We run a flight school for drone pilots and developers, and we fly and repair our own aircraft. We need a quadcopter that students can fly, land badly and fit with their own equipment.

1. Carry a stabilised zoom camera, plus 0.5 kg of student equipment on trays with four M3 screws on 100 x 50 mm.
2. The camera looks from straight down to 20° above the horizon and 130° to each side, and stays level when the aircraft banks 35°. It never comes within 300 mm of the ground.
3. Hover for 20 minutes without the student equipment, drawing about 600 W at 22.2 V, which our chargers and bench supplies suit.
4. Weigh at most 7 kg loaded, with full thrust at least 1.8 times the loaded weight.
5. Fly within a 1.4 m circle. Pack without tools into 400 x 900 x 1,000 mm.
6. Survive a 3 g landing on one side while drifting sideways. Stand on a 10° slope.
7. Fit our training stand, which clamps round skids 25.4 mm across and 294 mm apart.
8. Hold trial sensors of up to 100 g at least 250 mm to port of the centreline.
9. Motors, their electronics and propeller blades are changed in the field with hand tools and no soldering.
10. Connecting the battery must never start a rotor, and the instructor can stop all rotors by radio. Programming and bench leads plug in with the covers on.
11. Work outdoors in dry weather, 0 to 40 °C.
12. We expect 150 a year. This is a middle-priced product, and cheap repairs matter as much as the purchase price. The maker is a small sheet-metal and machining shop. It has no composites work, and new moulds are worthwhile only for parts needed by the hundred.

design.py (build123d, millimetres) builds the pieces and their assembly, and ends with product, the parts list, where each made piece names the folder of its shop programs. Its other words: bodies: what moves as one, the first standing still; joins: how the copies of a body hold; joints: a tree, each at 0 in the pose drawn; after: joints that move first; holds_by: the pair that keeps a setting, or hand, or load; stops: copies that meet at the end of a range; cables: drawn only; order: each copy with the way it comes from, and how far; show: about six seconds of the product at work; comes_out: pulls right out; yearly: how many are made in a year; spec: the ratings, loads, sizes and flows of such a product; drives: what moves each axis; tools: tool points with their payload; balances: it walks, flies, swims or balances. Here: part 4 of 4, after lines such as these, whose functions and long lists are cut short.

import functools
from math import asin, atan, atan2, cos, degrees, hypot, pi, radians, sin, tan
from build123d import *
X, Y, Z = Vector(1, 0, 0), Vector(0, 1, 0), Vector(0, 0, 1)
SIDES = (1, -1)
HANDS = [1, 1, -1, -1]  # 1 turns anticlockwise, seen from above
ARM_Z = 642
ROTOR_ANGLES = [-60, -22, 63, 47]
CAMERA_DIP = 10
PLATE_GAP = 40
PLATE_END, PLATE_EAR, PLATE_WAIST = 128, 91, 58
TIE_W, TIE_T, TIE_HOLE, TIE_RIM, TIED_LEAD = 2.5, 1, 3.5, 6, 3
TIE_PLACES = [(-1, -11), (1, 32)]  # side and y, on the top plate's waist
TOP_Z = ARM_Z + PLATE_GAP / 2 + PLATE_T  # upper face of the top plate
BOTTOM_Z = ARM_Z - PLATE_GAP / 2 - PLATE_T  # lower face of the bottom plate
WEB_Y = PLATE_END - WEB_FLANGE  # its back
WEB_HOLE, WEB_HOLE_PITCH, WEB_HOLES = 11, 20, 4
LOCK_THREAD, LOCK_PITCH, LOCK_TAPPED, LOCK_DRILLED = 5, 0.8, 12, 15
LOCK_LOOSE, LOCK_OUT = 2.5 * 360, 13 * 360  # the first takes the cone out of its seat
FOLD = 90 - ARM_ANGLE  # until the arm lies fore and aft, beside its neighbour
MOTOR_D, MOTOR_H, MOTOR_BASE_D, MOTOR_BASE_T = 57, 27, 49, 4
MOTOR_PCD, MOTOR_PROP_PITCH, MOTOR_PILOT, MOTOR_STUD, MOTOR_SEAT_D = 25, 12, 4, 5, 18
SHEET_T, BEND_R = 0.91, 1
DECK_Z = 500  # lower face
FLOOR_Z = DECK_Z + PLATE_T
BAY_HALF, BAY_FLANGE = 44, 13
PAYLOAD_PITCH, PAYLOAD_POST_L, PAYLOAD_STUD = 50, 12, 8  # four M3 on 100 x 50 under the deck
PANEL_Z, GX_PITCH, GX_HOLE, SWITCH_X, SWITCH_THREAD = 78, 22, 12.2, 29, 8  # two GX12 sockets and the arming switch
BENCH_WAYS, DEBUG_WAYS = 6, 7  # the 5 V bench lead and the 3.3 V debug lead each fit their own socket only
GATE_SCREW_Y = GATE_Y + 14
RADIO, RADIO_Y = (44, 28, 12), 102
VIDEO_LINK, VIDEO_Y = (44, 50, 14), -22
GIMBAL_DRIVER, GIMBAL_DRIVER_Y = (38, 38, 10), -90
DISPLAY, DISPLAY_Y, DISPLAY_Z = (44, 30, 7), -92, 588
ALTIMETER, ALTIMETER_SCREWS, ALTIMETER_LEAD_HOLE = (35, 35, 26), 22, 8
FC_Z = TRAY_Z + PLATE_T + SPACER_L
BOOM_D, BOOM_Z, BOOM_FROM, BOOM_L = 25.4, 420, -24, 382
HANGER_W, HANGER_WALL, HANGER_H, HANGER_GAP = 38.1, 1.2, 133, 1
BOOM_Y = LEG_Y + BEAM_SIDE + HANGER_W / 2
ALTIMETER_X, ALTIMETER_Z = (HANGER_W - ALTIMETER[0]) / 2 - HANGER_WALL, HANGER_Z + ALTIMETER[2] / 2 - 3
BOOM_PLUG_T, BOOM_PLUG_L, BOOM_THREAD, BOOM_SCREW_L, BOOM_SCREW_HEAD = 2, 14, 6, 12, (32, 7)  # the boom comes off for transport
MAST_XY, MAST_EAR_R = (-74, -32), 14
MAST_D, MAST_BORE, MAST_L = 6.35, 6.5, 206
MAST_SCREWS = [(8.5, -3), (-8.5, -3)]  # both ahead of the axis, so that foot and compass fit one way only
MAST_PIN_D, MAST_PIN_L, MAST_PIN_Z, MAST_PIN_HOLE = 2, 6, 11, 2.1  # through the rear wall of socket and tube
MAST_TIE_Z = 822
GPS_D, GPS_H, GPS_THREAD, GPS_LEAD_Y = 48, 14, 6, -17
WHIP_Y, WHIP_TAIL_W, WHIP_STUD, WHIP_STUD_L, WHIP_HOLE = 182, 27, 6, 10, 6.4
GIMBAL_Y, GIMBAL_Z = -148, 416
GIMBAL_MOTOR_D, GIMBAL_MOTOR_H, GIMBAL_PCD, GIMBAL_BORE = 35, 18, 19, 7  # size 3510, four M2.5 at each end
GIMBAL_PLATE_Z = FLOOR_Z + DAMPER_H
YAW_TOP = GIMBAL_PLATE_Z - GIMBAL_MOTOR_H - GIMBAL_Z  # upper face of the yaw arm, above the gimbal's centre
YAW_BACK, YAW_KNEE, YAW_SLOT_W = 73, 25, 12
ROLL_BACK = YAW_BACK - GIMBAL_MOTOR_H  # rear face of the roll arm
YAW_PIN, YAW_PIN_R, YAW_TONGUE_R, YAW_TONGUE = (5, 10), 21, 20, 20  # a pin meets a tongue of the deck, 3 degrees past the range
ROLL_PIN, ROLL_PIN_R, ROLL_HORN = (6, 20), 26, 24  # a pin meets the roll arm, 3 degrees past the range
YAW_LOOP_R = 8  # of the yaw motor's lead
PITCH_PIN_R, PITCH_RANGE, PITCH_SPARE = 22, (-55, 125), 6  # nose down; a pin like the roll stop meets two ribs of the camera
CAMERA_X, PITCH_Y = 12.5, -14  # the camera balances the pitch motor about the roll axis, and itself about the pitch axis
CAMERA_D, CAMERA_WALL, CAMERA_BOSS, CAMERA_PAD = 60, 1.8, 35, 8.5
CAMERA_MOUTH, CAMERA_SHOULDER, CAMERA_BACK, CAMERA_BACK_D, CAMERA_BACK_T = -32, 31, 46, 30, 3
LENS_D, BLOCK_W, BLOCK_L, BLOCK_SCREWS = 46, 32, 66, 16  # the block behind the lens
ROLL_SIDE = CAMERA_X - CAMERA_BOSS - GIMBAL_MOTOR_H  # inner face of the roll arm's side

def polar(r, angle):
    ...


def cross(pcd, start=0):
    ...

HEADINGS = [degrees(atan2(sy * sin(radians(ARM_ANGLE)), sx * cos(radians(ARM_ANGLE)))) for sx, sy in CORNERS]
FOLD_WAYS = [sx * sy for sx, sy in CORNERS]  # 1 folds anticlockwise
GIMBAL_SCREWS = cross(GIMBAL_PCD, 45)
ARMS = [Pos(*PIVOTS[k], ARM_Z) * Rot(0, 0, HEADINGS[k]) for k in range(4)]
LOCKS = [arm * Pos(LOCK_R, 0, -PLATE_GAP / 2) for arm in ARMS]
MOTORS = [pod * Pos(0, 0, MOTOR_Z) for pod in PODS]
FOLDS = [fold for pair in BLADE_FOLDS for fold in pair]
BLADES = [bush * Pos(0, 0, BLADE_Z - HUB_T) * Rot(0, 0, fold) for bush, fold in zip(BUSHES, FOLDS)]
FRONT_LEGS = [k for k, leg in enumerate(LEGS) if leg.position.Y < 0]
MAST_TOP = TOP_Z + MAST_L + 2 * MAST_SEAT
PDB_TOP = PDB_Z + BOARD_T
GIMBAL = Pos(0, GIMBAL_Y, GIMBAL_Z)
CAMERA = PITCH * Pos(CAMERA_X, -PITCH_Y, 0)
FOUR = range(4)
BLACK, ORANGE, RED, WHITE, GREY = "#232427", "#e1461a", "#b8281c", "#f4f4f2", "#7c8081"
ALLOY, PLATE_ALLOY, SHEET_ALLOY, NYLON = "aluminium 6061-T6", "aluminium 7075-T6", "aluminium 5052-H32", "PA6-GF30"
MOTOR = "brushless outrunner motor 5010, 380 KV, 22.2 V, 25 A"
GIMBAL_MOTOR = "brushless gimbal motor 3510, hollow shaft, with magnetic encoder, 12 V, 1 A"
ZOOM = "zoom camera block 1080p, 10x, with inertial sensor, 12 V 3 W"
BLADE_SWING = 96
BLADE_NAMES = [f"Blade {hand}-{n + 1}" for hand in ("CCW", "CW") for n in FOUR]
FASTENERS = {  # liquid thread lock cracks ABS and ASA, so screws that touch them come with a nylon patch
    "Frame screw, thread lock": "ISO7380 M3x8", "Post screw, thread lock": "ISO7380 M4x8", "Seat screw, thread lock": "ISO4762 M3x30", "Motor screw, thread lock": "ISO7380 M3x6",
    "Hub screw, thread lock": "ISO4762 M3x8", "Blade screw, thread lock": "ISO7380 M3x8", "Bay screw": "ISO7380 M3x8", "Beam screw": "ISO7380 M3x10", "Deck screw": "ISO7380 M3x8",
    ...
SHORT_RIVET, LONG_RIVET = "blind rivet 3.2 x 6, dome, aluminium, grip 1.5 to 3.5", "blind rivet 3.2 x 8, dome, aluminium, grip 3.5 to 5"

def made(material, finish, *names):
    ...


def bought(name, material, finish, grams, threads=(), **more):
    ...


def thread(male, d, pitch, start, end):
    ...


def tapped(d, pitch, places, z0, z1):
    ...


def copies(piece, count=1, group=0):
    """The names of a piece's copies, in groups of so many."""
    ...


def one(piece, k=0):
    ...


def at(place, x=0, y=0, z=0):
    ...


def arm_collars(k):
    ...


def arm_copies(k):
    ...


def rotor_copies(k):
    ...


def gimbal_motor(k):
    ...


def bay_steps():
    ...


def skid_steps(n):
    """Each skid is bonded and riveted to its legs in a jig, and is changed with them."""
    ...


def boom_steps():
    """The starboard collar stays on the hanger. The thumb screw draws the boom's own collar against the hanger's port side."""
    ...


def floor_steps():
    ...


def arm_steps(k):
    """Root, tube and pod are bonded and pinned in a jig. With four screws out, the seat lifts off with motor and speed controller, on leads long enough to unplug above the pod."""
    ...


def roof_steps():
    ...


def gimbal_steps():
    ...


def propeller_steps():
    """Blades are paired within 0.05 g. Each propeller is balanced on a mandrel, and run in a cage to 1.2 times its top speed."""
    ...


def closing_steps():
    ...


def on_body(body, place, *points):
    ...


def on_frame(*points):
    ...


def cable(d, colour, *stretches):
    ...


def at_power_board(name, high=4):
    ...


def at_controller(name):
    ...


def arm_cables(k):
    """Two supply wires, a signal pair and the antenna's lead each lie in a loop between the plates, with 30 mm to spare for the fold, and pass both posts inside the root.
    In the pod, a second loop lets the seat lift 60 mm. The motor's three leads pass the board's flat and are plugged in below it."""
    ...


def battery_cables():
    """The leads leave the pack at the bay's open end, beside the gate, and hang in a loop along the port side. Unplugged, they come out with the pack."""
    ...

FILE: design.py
def avionics_cables():
    panel_z, mast = FLOOR_Z + PANEL_Z, Pos(*MAST_XY, 0)
    down_front = lambda x: on_frame((x, -50, TOP_Z + 6), (x, -62, TOP_Z - 8), (x * 0.7, -80, ARM_Z + 3), (x * 0.3, -90, BOTTOM_Z))
    round_side = lambda way: on_frame((way * 44, -14, FC_Z + 5), (way * 47, -32, FC_Z + 8), (way * 28, -46, FC_Z + 4))
    tied = lambda side, y: on_frame(*[(side * (PLATE_WAIST - TIE_RIM / 2), y + side * along, TOP_Z + TIED_LEAD / 2) for along in (-5, -1.5, 1.5, 5)])
    return [
        cable(3, "black", at_controller("power"), on_frame((-9, 46, TOP_Z + 10), (-12, 52, TOP_Z - 6), (-20, 30, ARM_Z + 8), (-28, 6, ARM_Z + 4)), at_power_board("controller")[::-1]),
        cable(2, "black", at_controller("telemetry"), on_frame((11, 60, TOP_Z + 12), (11, RADIO_Y - 20, TOP_Z + 6), (11, RADIO_Y - RADIO[1] / 2, TOP_Z + 6))),
        cable(2, "black", at_controller("receiver"), on_frame((-6, -60, TOP_Z + 14), (0, 20 - RADIO_Y, TOP_Z + 6), (0, RADIO[1] / 2 - RADIO_Y, TOP_Z + 6))),
        cable(2, "black", at_controller("gimbal"), down_front(0), on_frame((0, -92, FLOOR_Z + 50), (0, GIMBAL_DRIVER_Y, FLOOR_Z + GIMBAL_DRIVER[2]))),
        cable(2, "red", at_controller("switch"), down_front(16), on_frame((SWITCH_X - 8, -97, panel_z + 10), (SWITCH_X, 20 - PLATE_END, panel_z), (SWITCH_X, 13 + SHEET_T - PLATE_END, panel_z))),
        *[cable(2.5, "black", at_controller(name), round_side(side), down_front(side * 9)[1:],
                on_frame(*[(side * GX_PITCH / 2, y - PLATE_END, panel_z + z) for y, z in ((32, 10), (17, 0), (9, 0))])) for name, side in zip(("bench", "debug"), SIDES)],
        cable(TIED_LEAD, "#9a9a98", at_controller("positioning"), on_frame((-47, 7, TOP_Z + 10)), tied(*TIE_PLACES[0]),
              on_frame((-56, -44, TOP_Z + 4), (-70, -70, TOP_Z + 10), (-74, -82, TOP_Z + 36), (-74, -82, 750), (-74, -60, 786)),
              on_body("frame", mast, *[(0, -(MAST_D + TIED_LEAD) / 2 - 0.1, MAST_TIE_Z + z) for z in (-8, -2, 2, 8)], (0, GPS_LEAD_Y, MAST_TOP - 14), (0, GPS_LEAD_Y, MAST_TOP))),
        cable(TIED_LEAD, "#2a5f9e", at_controller("altimeter"), on_frame((47, 13, TOP_Z + 10)), tied(*TIE_PLACES[1]),
              on_frame((66, 52, TOP_Z + 4), (96, 84, TOP_Z + 3), (116, 98, ARM_Z), (122, 102, 540), (126, 96, BOOM_Z), (126, 102, 300), (116, 102, 262), (104, 100, 300), (80, 108, 356),
                       *[(HANGER_W / 2 + x, BOOM_Y, ALTIMETER_Z) for x in (20, 6, -HANGER_WALL)])),
        cable(2.5, "black", on_frame((-6, RADIO_Y - RADIO[1] / 2, TOP_Z + 6), (-6, RADIO_Y - 24, TOP_Z + 6), (-6, 67, TOP_Z - 2), (-6, 76, ARM_Z + 12),
                                     *[(-WEB_HOLE_PITCH / 2, y, ARM_Z) for y in (WEB_Y - 2, GATE_SCREW_Y)], (-2, 152, ARM_Z - 2),
                                     (0, WHIP_Y - 16, ARM_Z - 7), (0, WHIP_Y - 5, ARM_Z - 5), (0, WHIP_Y, ARM_Z + 4), (0, WHIP_Y, TOP_Z - WHIP_STUD_L))),
        cable(3.5, "red", at_power_board("gimbal", 11), on_frame((22, -34, ARM_Z + 10), (4, -54, ARM_Z + 6), (0, -68, ARM_Z - 4), (0, -74, BOTTOM_Z), (-8, -84, FLOOR_Z + 50), (-8, GIMBAL_DRIVER_Y, FLOOR_Z + GIMBAL_DRIVER[2]))),
        cable(2.5, "red", at_power_board("video", 6), on_frame((-20, -30, ARM_Z + 6), (-3, -50, ARM_Z + 2), (-1, -61, PDB_TOP), (0, -63, BOTTOM_Z - 8), (4, -52, FLOOR_Z + 50), (4, VIDEO_Y - 10, FLOOR_Z + VIDEO_LINK[2]))),
        cable(2, "red", at_power_board("display", 6), on_frame((36, -22, ARM_Z + 6), (36, -50, ARM_Z + 2), (27, -72, PDB_TOP), (27, -76, BOTTOM_Z - 10), (34, -80, DISPLAY_Z - 24), (BAY_HALF, -82, DISPLAY_Z - 29),
                                                            (BAY_HALF + 4.5, -82, DISPLAY_Z - 22), (BAY_HALF + 4.5, -82, DISPLAY_Z - DISPLAY[1] / 2)))]


def gimbal_cables():
    """They twist in the yaw and pitch motors' hollow shafts, and pass the roll motor in a slack loop. The yaw motor's own lead has a loop for the dampers' travel."""
    front, back = [GIMBAL_DRIVER_Y - side * GIMBAL_DRIVER[1] / 2 for side in SIDES]
    top, video = GIMBAL_PLATE_Z - GIMBAL_Z, VIDEO_Y - VIDEO_LINK[1] / 2

    def through_yaw(x, y):
        return [*on_frame((3 * x, front, FLOOR_Z + 6), (3 * x, front - 6, FLOOR_Z + 8), (2 * x, -PLATE_END, FLOOR_Z + 21 + y)),
                *on_body("frame", GIMBAL, (x, y + 8, top + 14 + y), (x, y, top + 4), (x, y, top - 6)),
                *on_body("yaw link", GIMBAL, (x, y, YAW_TOP - 2), (x, y + 8, YAW_TOP - 12 + y), (3 * x, 34, YAW_TOP - 22 + y))]

    def round_roll(z):
        return [*on_body("yaw link", GIMBAL, (-10, 44, 42 + z), (-30, 42, 44 + z)),
                *on_body("roll link", GIMBAL, (-58, 44, 22 + z), (-70, 26, 10 + z), (ROLL_SIDE - 18, PITCH_Y + 14, 2 + z))]

    bow = [polar(YAW_LOOP_R, angle) for angle in range(90, -91, -30)]
    yaw_loop = on_body("frame", Pos(GIMBAL_DRIVER[0] / 2 + 3, front + 2, FLOOR_Z + 7), (-3, YAW_LOOP_R), *bow, (-9, -10), (-15, -16))
    return [cable(2, "black", yaw_loop, on_frame((5, GIMBAL_Y + GIMBAL_MOTOR_D / 2 - 0.7, GIMBAL_PLATE_Z - 2.5))),
            cable(2, "black", through_yaw(1.4, -1), on_body("yaw link", GIMBAL, (3, 62, 27), (0, YAW_BACK - 2.5, GIMBAL_MOTOR_D / 2))),
            cable(2, "black", through_yaw(-1.4, -1), round_roll(3), on_body("roll link", GIMBAL, (ROLL_SIDE - 6, PITCH_Y + 2, 2), (ROLL_SIDE, PITCH_Y, 2))),
            cable(2.5, "black", through_yaw(0, 1.4), round_roll(-1), on_body("roll link", GIMBAL, (ROLL_SIDE - 7, PITCH_Y + 2, -1), (ROLL_SIDE, PITCH_Y, -1)),
                  on_body("camera", CAMERA, (CAMERA_PAD - CAMERA_BOSS, PITCH_Y, 0), (-BLOCK_W / 2, PITCH_Y, 0))),
            cable(2.5, "black", on_frame((-14, back, FLOOR_Z + 5), (-13, back + 7, FLOOR_Z + 7), (-8, back + 13, FLOOR_Z + 20), (2, back + 11, FLOOR_Z + 20), (4, video - 8, FLOOR_Z + 8), (4, video, FLOOR_Z + 5)))]


def each(word, values):
    return {f"{word} {k + 1}": value for k, value in enumerate(values)}


# For transport both blades of a rotor point in along its arm, one over the other. With the boom off, the aircraft is then 326 wide and 810 long
STRAIGHT = each("blade", [-fold for fold in FOLDS])
PARKED = each("rotor", [HANDS[k] * (HEADINGS[k] + 90 - ROTOR_ANGLES[k]) % 360 for k in FOUR])
STOWED = each("blade", [90 * SIDES[n % 2] - fold for n, fold in enumerate(FOLDS)])

product = {
    "name": "Training quadcopter drone with camera gimbal",
    "yearly": 150,

    "balances": True,
    "pieces": {
        **made(PLATE_ALLOY, f"{BLACK} anodised", "Top plate", "Bottom plate", "Deck", "Controller tray", "Gimbal plate", "Mast", "Lock post"),
        **made(SHEET_ALLOY, f"{BLACK} anodised", "Bay wall", "Bulkhead", "Battery gate", "Leg beam", "Roll arm", "Frame web"),
        **made(SHEET_ALLOY, "#55575a anodised", "Skid lug"),
        **made(SHEET_ALLOY, "aluminium", "Yaw arm"),
        **made(ALLOY, f"{BLACK} anodised", "Arm root", "Arm tube", "Leg", "Boom", "Boom hanger", "Mast socket", "Propeller hub"),
        **made(ALLOY, "aluminium", "Cross dowel", "Leg pin", "Limiter"),
        **made(ALLOY, "#35363a anodised", "Skid"),
        **made(ALLOY, f"{ORANGE} anodised", "Arm collar", "Motor seat"),
        **made(ALLOY, f"{RED} anodised", "Leg sleeve", "Boom collar"),
        **made(ALLOY, "#e8906c anodised", "Hub cap"),
        **made("stainless steel 303", "stainless steel", "Pivot post", "Lock screw", "Blade bush"),
        **made("stainless steel 301", "stainless steel", "Lock catch"),
        **made("PVC", f"{BLACK} plastic", "Stalk"),
        **made(NYLON, f"{BLACK} plastic", "Pod", "Tee"),
        **made(NYLON, f"{GREY} plastic", "Blade CCW", "Blade CW"),
        **made("rubber EPDM", "#2e2f32 rubber", "Foot", "Cable clamp"),
        **made("ASA", f"{WHITE} plastic", "Canopy", "Camera body"),
        **made("resin", f"{WHITE} plastic", "Camera barrel"),
        **made("ASA", f"{BLACK} plastic", "Controller cover", "Boom cap", "Canopy lug", "Stalk saddle"),
        **made("FR4", "green", "Speed controller", "Power board", "Flight controller"),
        **{name: {"bought": size} for name, size in FASTENERS.items()},
        "Standoff": bought("round standoff M3 x 40, female-female, 6 across", "aluminium", f"{BLACK} paint", 2.4, tapped(3, 0.5, [(0, 0)], 0, PLATE_GAP)),
        "Payload post": bought("hexagon standoff M3 x 12, male-female, stud 8", "aluminium", f"{BLACK} paint", 0.9,
                               [thread(True, 3, 0.5, (0, 0, 0), (0, 0, PAYLOAD_STUD)), *tapped(3, 0.5, [(0, 0)], -PAYLOAD_POST_L, PAYLOAD_STUD - PAYLOAD_POST_L)]),
        "Leg washer": bought("large washer DIN 9021 M3, 3.2 x 9 x 0.8", "stainless steel", "stainless steel", 0.35),
        # Nothing magnetic near the compass
        "Mast pin": {"bought": f"ISO2338 {MAST_PIN_D}x{MAST_PIN_L}", "material": "stainless steel 316", "finish": "stainless steel"},
        "Compass screw, nylon patch": {"bought": "ISO7380 M3x8", "material": "stainless steel 316", "finish": "stainless steel"},
        **{f"{where} rivet": bought(size, "aluminium", f"{BLACK} paint", 0.35, set=True) for where, size in (("Tee", SHORT_RIVET), ("Catch", SHORT_RIVET), ("Pod", LONG_RIVET), ("Lug", LONG_RIVET))},
        **{f"{where} edging": bought("rubber U edging for sheet 0.8 to 1.3, cut to length", "rubber EPDM", "black rubber", 1.4, flexible=True) for where in ("Top", "Bottom", "Wall")},
        **{f"{where} tie": bought("cable tie 2.5 x 100, nylon, 80 N", "PA6", "black plastic", 0.3, flexible=True) for where in ("Plate", "Mast")},
        "Chin trim": bought("rubber edge trim with a bead, 10 high, for sheet 1 to 1.5, cut to length", "rubber EPDM", "black rubber", 4.5, flexible=True),
        "Stalk sleeve": bought("glue-lined heat-shrink sleeve 12/4, cut to 22", "polyolefin", "#7a3a34 plastic", 0.6, flexible=True),
        "Yaw stop": bought("aluminium round spacer M2.5 x 10, threaded, outside 5", "aluminium", "aluminium", 0.4, tapped(2.5, 0.45, [(0, 0)], 0, YAW_PIN[1])),
        **{f"{axis} stop": bought("aluminium round spacer M3 x 20, threaded, outside 6", "aluminium", "aluminium", 1.2, tapped(3, 0.5, [(0, 0)], 0, ROLL_PIN[1])) for axis in ("Roll", "Pitch")},
        "Thrust washer": bought("polymer thrust washer 8 x 18 x 2", "acetal (POM)", "#d8d0b0 plastic", 0.6),
        "Motor base": bought(MOTOR, "aluminium 7075", f"{BLACK} paint", 19, tapped(3, 0.5, cross(MOTOR_PCD, 45), 0, MOTOR_BASE_T)),
        "Motor stator": bought(MOTOR, "copper on silicon steel", "copper", 66),
        "Motor bearing": bought(MOTOR, "bearing steel", "steel", 2.5),
        "Motor bell": bought(MOTOR, "aluminium and steel", f"{BLACK} paint", 40, tapped(3, 0.5, [(0, side * MOTOR_PROP_PITCH / 2) for side in SIDES], MOTOR_H, MOTOR_H - 5)),
        "Motor magnets": bought(MOTOR, "neodymium", "nickel", 18),
        "Blade washer": bought("acetal washer 6.2 x 12 x 0.5", "acetal (POM)", "black plastic", 0.06),
        "Blade wave washer": bought("wave spring washer 6.2 x 12 x 0.12, for 6 mm shaft, 50 N/mm, 20 N", "spring steel", "bright steel", 0.08, flexible=True),
        "Drop antenna": bought("dipole antenna 2.4 and 5.8 GHz in a radome", "ABS", f"{BLACK} plastic", 9),
        "Battery": bought("lithium polymer battery 6S, 22.2 V, 10 Ah, 10 C, with balancing, protection and thermistor", "lithium polymer", "#1c4a8c plastic", 1150),
        "Battery pad": bought("self-adhesive non-slip pad 50 x 84 x 2", "foam", "black rubber", 3),
        "Battery strap": bought("hook-and-loop battery strap 20 x 400", "fabric", "black fabric", 7, flexible=True),
        "Battery guide": bought("self-adhesive block of firm foam 30 x 12 x 16", "foam", "black rubber", 0.9),
        "Gate pad": bought("self-adhesive foam pad 26 x 60 x 6", "foam", "black rubber", 1.4),
        "Battery socket": bought("XT90PW board socket, 90 A at peak", "PA6 and gilt brass", "#e0b020 plastic", 7),
        "Battery plug": bought("XT90-S anti-spark plug, 90 A at peak", "PA6 and gilt brass", "#e0b020 plastic", 8),
        "Arm socket": bought("XT60PW board socket, 30 A", "PA6 and gilt brass", "#e0b020 plastic", 3.5),
        **{f"{where} plug": bought("XT60 plug, 30 A", "PA6 and gilt brass", "#e0b020 plastic", 3.5) for where in ("Arm", "Supply")},
        "Supply socket": bought("XT60 upright board socket, 30 A", "PA6 and gilt brass", "#e0b020 plastic", 3.5),
        "Phase socket": bought("MR60 upright board socket, three poles, 30 A", "PA6 and gilt brass", "#e0b020 plastic", 4),
        "Phase plug": bought("MR60 plug, three poles, 30 A", "PA6 and gilt brass", "#e0b020 plastic", 4.5),
        "Cable bush": bought("flanged cable bush for an 11 hole, 1.2 long", "PA6", "black plastic", 0.1),
        "Boom plug": bought("ribbed tube insert with brass thread M6, for tube 25.4 x 0.7", "PA6", "black plastic", 7, tapped(BOOM_THREAD, 1, [(0, 0)], BOOM_PLUG_T, -BOOM_PLUG_L)),
        "Boom screw": bought("knurled thumb screw M6 x 12, flat nylon head 32 x 7", "PA6 and steel", "black plastic", 9, [thread(True, BOOM_THREAD, 1, (0, 0, 0), (0, 0, -BOOM_SCREW_L))]),
        "Board spacer": bought("nylon spacer 6 x 3.2 x 5", "PA6", "black plastic", 0.1),
        "Damper": bought("gimbal damping ball 12 x 10, for 6 holes", "silicone", "#3a3b3e rubber", 1),
        "Video transmitter": bought("video transmitter 5.8 GHz, 12 V 4 W", "aluminium", "#2c2d30 paint", 32),
        "Gimbal controller": bought("three-axis brushless gimbal controller in its case, 12 V, 1.5 A an axis", "ABS", "black plastic", 16),
        "Voltage display": bought("voltage display 7 to 30 V, 0.1 W", "ABS", "#b8cce8 plastic", 10),
        "Radar altimeter": bought("radar altimeter 24 GHz, 5 V 1 W", "ABS", f"{BLACK} plastic", 45,
                                  [thread(False, 3, 0.5, (ALTIMETER[0] / 2, y, 0), (ALTIMETER[0] / 2 - 6, y, 0)) for y in (ALTIMETER_SCREWS / 2, -ALTIMETER_SCREWS / 2)]),
        "Control receiver": bought("radio control receiver 2.4 GHz with two antenna sockets, 5 V 0.5 W", "ABS", "black plastic", 12),
        "Telemetry radio": bought("telemetry radio 915 MHz with antenna socket, 5 V 0.5 W", "ABS", "black plastic", 14),
        "GPS receiver": bought("satellite receiver with compass, 5 V 0.4 W", "ASA", "#e8e4e0 plastic", 26, tapped(3, 0.5, MAST_SCREWS, 0, GPS_THREAD)),
        "Whip antenna": bought("whip antenna 915 MHz with M6 stud", "glass laminate", "#2e2f32 plastic", 26, [thread(True, WHIP_STUD, 1, (0, 0, 0), (0, 0, -WHIP_STUD_L))]),
        **{f"{use} socket": bought(f"GX12 panel socket, {ways} ways, 3 A", "zinc alloy, nickel plated", "nickel", 6, [thread(True, 12, 1, (0, 0, 0), (0, 0, 9.5))])
           for use, ways in (("Bench", BENCH_WAYS), ("Debug", DEBUG_WAYS))},
        "Socket nut": bought("panel nut M12x1", "brass, nickel plated", "nickel", 1, tapped(12, 1, [(0, 0)], 0, 2)),
        "Arming switch": bought("momentary push button 8 mm, 30 V 0.5 A, with a red 3.3 V lamp", "PA6 and brass", f"{RED} plastic", 4, [thread(True, SWITCH_THREAD, 0.75, (0, 0, -SHEET_T), (0, 0, 4))]),
        "Switch nut": bought("panel nut M8x0.75", "brass, nickel plated", "nickel", 0.8, tapped(SWITCH_THREAD, 0.75, [(0, 0)], 0, 1.8)),
        **{f"{where} screw": bought(f"knurled thumb screw DIN 464 M3x{length}", "aluminium", f"{RED} paint", 1.2, [thread(True, 3, 0.5, (0, 0, 0), (0, 0, -length))])
           for where, length in (("Canopy", 6), ("Gate", 8))},
        "Gimbal motor base": bought(GIMBAL_MOTOR, "aluminium", f"{BLACK} paint", 12, tapped(2.5, 0.45, GIMBAL_SCREWS, 0, 4.5)),
        "Gimbal motor stator": bought(GIMBAL_MOTOR, "copper on silicon steel", "copper", 17),
        "Gimbal motor rotor": bought(GIMBAL_MOTOR, "aluminium and steel", f"{BLACK} paint", 19, tapped(2.5, 0.45, GIMBAL_SCREWS, GIMBAL_MOTOR_H, GIMBAL_MOTOR_H - 4.2)),
        "Camera block": bought(ZOOM, "aluminium and glass", "#151618 plastic", 110,
                               [thread(False, 2.5, 0.45, (x, CAMERA_BACK - CAMERA_BACK_T, 0), (x, CAMERA_BACK - CAMERA_BACK_T - 5, 0)) for x in (BLOCK_SCREWS / 2, -BLOCK_SCREWS / 2)]),
        "Hatch plug": bought("hole plug 25 mm, flat head 30, panel 0.8 to 3.2", "PA6", f"{WHITE} plastic", 2),
        "Camera lens": bought(ZOOM, "glass", "#20242c plastic", 5)},
    "bodies": {
        "frame": ["Deck-1"],  # with the controller tray and the gimbal plate, which float on their dampers
        **each("arm", [arm_copies(k) for k in FOUR]),
        **each("lock", [[one("Lock screw", k)] for k in FOUR]),
        **each("rotor", [rotor_copies(k) for k in FOUR]),
        **each("blade", [[name] for name in BLADE_NAMES]),
        "yaw link": [gimbal_motor(0)[2], "Yaw arm-1", "Cable bush-2", "Yaw stop-1", "Roll stop-1", "Stop screw, thread lock-1", "Gimbal screw, thread lock-21", *gimbal_motor(1)[:2],
                     *copies("Gimbal screw, thread lock", 4, 1), *copies("Gimbal screw, thread lock", 4, 3)],
        "roll link": [gimbal_motor(1)[2], "Roll arm-1", "Cable bush-3", "Pitch stop-1", "Stop screw, thread lock-2", *gimbal_motor(2)[:2],
                      *copies("Gimbal screw, thread lock", 4, 2), *copies("Gimbal screw, thread lock", 4, 4)],
        "camera": [gimbal_motor(2)[2], "Camera body-1", "Camera block-1", "Camera lens-1", "Camera barrel-1", "Hatch plug-1", *copies("Camera screw, nylon patch", 4), *copies("Block screw, nylon patch", 2), *copies("Barrel screw", 2)]},
    "joins": [
        *[[collar, one("Arm tube", k), "glue"] for k in FOUR for collar in arm_collars(k)],
        *[[one(piece, k), one(other, k), how] for k in FOUR for piece, other, how in (
            ("Arm tube", "Arm root", "glue"), ("Pod", "Arm tube", "glue"), ("Cable clamp", "Arm root", "press"), ("Lock post", "Arm root", "glue"), ("Stalk sleeve", "Stalk", "glue"),
            ("Supply socket", "Speed controller", "solder"), ("Phase socket", "Speed controller", "solder"),
            ("Stalk saddle", "Arm tube", "glue"), ("Stalk", "Stalk saddle", "glue"), ("Drop antenna", "Stalk", "glue"), ("Leg", "Tee", "glue"), ("Leg sleeve", "Leg", "glue"))],
        *[[one("Tee", k), one("Skid", k // 2), "glue"] for k in FOUR],
        *[[limiter, one("Pod", k), "glue"] for k in FOUR for limiter in copies("Limiter", 4, k)],
        *[[bush, one("Propeller hub", k), "press"] for k in FOUR for bush in copies("Blade bush", 2, k)],
        *[[rivet, one("Arm tube", k), "stake"] for k in FOUR for rivet in copies("Pod rivet", 2, k)],
        *[[one("Tee rivet", first + k), one("Skid", k // 2), "stake"] for k in FOUR for first in (0, 8)],
        *[[rivet, one("Leg", k), "stake"] for k in FOUR for rivet in (copies("Lug rivet", 2, k // 2) if k in FRONT_LEGS else copies("Tee rivet", 2, 2 + k // 2))],
        ["Boom collar-1", "Boom-1", "glue"],
        ["Boom collar-2", "Boom hanger-1", "glue"],
        # Rubber edging straddles the sheet's edge and holds by its own spring
        *[[edging, "Top plate-1", "snap"] for edging in copies("Top edging", 2)],
        ["Bottom edging-1", "Bottom plate-1", "snap"],
        *[[rivet, "Bottom plate-1", "stake"] for rivet in copies("Catch rivet", 8)],
        ["Wall edging-1", "Bay wall-1", "snap"],
        *[[tie, "Top plate-1", "tie"] for tie in copies("Plate tie", 2)],
        ["Mast tie-1", "Mast-1", "tie"],
        *[[bush, plate, "glue"] for bush, plate in zip(copies("Cable bush", 4), ("Gimbal plate-1", "Yaw arm-1", "Roll arm-1", "Frame web-1"))],
        *[[nut, one("Frame web", k % 2), "press"] for k in FOUR for nut in copies("Web nut", 2, k)],
        ["Boom plug-1", "Boom-1", "glue"],
        ["Chin trim-1", "Canopy-1", "glue"],
        ["Gate pad-1", "Battery gate-1", "glue"],
        *[[guide, one("Bay wall", n), "glue"] for n in (0, 1) for guide in copies("Battery guide", 3, n)],
        ["Battery pad-2", "Bulkhead-2", "glue"],
        *[[one("Foot", k), one("Skid", k // 2), "glue"] for k in FOUR],
        *[[lug, "Canopy-1", "glue"] for lug in copies("Canopy lug", 4)],
        *[[one("Lug insert", k), one("Canopy lug", k), "press"] for k in FOUR],  # knurled, and melted in with an iron
        *[["Mast-1", socket, "glue"] for socket in copies("Mast socket", 2)],
        *[[one("Mast pin", n), one("Mast socket", n), "press"] for n in (0, 1)],
        ["Boom cap-1", "Boom-1", "glue"],
        ["Camera lens-1", "Camera block-1", "glue"],  # cemented in, as sold
        ["Hatch plug-1", "Camera body-1", "snap"],
        # The pad is self-adhesive, and the modules sit on double-sided foam tape that can be peeled off
        *[[name, "Deck-1", "glue"] for name in ("Battery pad-1", "Video transmitter-1", "Gimbal controller-1")],
        *[[name, "Top plate-1", "glue"] for name in ("Control receiver-1", "Telemetry radio-1")],
        ["Voltage display-1", "Bay wall-1", "glue"],
        ["Battery strap-1", "Battery-1", "tie"],  # drawn tight through its buckle and shut by hook and loop
        *[[socket, "Power board-1", "solder"] for socket in ("Battery socket-1", *copies("Arm socket", 4))],
        # Plugs hold by their sprung contacts, and are pulled by hand
        ["Battery plug-1", "Battery socket-1", "press"],
        *[[one(f"{where} plug", k), one(f"{where} socket", k), "press"] for k in FOUR for where in ("Arm", "Supply", "Phase")],
        *[[damper, plate, "snap"] for n, plates in enumerate((("Top plate-1", "Controller tray-1"), ("Deck-1", "Gimbal plate-1"))) for damper in copies("Damper", 4, n) for plate in plates]],
    "joints": [
        *[{"name": f"fold {k + 1}", "type": "hinge", "on": "frame", "moves": f"arm {k + 1}", "at": ARMS[k].position, "axis": Z * FOLD_WAYS[k], "range": [0, FOLD],
           "after": {f"lock {k + 1}": LOCK_LOOSE, **PARKED, **STOWED}, "holds_by": [one("Lock screw", k), "Bottom plate-1"]} for k in FOUR],
        *[{"name": f"lock {k + 1}", "type": "screw", "pitch": LOCK_PITCH, "on": f"arm {k + 1}", "moves": f"lock {k + 1}", "at": LOCKS[k].position, "axis": -Z, "range": [0, LOCK_OUT],
           "comes_out": True} for k in FOUR],
        *[{"name": f"rotor {k + 1}", "type": "hinge", "on": f"arm {k + 1}", "moves": f"rotor {k + 1}", "at": MOTORS[k].position, "axis": Z * HANDS[k]} for k in FOUR],
        *[{"name": f"blade {n + 1}", "type": "hinge", "on": f"rotor {n // 2 + 1}", "moves": f"blade {n + 1}", "at": BLADES[n].position, "axis": Z,
           "range": [-BLADE_SWING - fold, BLADE_SWING - fold], "holds_by": [one("Blade washer", 8 + n), BLADE_NAMES[n]]} for n, fold in enumerate(FOLDS)],
        # The gimbal's ranges are its controller's; without power, all three axes end at their stop pins
        {"name": "gimbal yaw", "type": "hinge", "on": "frame", "moves": "yaw link", "at": at(GIMBAL, z=YAW_TOP), "axis": Z, "range": [-150, 150]},
        {"name": "gimbal roll", "type": "hinge", "on": "yaw link", "moves": "roll link", "at": at(GIMBAL, y=ROLL_BACK), "axis": Y, "range": [-40, 40]},
        {"name": "gimbal pitch", "type": "hinge", "on": "roll link", "moves": "camera", "at": at(CAMERA, -CAMERA_BOSS, PITCH_Y), "axis": -X, "range": [CAMERA_DIP - dip for dip in reversed(PITCH_RANGE)]}],
    "stops": [
        *[{"joint": f"fold {k + 1}", "at": swing, "between": [one("Lock screw", k), "Bottom plate-1"]} for k in FOUR for swing in (0, FOLD)],
        *[{"joint": f"blade {n + 1}", "at": side * BLADE_SWING - fold, "between": [BLADE_NAMES[n], one("Hub screw, thread lock", n - n % 2 + (n + m) % 2)]}
          for n, fold in enumerate(FOLDS) for m, side in enumerate(SIDES)]],
    "drives": [
        *[{"joint": f"rotor {k + 1}", "by": [one("Motor stator", k), one("Motor magnets", k)], "rated": 0.35, "peak": 0.6, "speed": 6200 * 6} for k in FOUR],
        *[{"joint": f"gimbal {axis}", "by": gimbal_motor(k)[1:], "rated": 0.06, "peak": 0.12, "speed": 90} for k, axis in enumerate(("yaw", "roll", "pitch"))]],
    "tools": [{"on": "Deck-1", "at": [0, 0, DECK_Z], "payload_kg": 0.5}],
    # Rails
    #   22.2 V, 27 A in hover and 81 A at peak: battery, anti-spark plug (the main disconnect); main fuses of 100 A, shunt and surge diode on the power board;
    #     four XT60 outlets, each behind a 30 A fuse; an XT30 outlet for the payload, behind a 5 A fuse; voltage display
    #   12 V, 5 A, of which 3.6 A at peak: fused step-down converter on the power board; gimbal controller and camera on a 10 A plug, video transmitter
    #   5 V, 3 A: fused step-down converter on the power board; flight controller, and through it radios, satellite receiver and altimeter
    #   3.3 V, 0.3 A: regulator on the flight controller; processor, gyroscope and barometer
    # Drives
    #   Rotors 1 to 4, limited to 6200 rpm and to 25 A in the phases (0.6 N m, which gives 5500 rpm and 28 N in still air), sensorless, no brake:
    #     the 30 A speed controller in each pod; two 14 AWG wires (XT60) and a signal pair (JST PH) in the arm, three phases (MR60) through the seat
    #   Gimbal yaw, roll and pitch, 1 A, each with its encoder: the gimbal controller; one lead each, those of roll and pitch through the yaw motor's hollow shaft
    # Sensors, each on its own plug of the flight controller: satellite receiver with compass, radar altimeter, control receiver, telemetry radio
    # Plugs that are alike have the same supply and ground pins, so no lead fits a socket of another voltage:
    #   JST GH with 2 ways for the motor signals, 3 the gimbal's data, 4 and 6 the 5 V ports, 5 the arming button, 7 debugging, 10 between the boards;
    #   JST ZE with 2 ways for the video transmitter's 12 V, 3 for the display's 22.2 V; JST VH for the gimbal's 12 V
    # Stop: the buffer that passes the four motor signals is off at every power-up. Holding the arming button for two seconds makes it ready, lights the button and sounds the buzzer;
    #   only a later start command by radio turns it on.
    #   A second press, or a kill command by radio, turns it off and all rotors stop; the battery plug cuts all power
    "cables": [*[wire for k in FOUR for wire in arm_cables(k)], *battery_cables(), *avionics_cables(), *gimbal_cables()],
    "order": [*bay_steps(), *skid_steps(0), *skid_steps(1), *boom_steps(), *floor_steps(), *[step for k in FOUR for step in arm_steps(k)],
              *roof_steps(), *gimbal_steps(), *propeller_steps(), *closing_steps()],
    "show": [
        {"move": {**each("rotor", [360] * 4), **STRAIGHT}, "seconds": 0.8},
        {"move": {**each("rotor", [1260] * 4), "gimbal yaw": 60, "gimbal pitch": -30}, "seconds": 1.3, "steady": True},
        {"move": {**each("rotor", [2340] * 4), "gimbal yaw": -60, "gimbal roll": 20, "gimbal pitch": -75}, "seconds": 1.6, "steady": True},
        {"move": {**each("rotor", [2880 + angle for angle in PARKED.values()]), "gimbal yaw": 0, "gimbal roll": 0, "gimbal pitch": 0}, "seconds": 1.3},
        {"move": {**STOWED, **each("lock", [LOCK_LOOSE] * 4)}, "seconds": 0.5},
        {"move": each("fold", [FOLD] * 4), "seconds": 0.8},
        {"move": each("fold", [0] * 4), "seconds": 0.8},
        {"move": {**STRAIGHT, **each("lock", [0] * 4)}, "seconds": 0.5}],
    "spec": {"grams": 5000, "volts": 22.2, "watts": 600, "run_hours": 0.33},
}
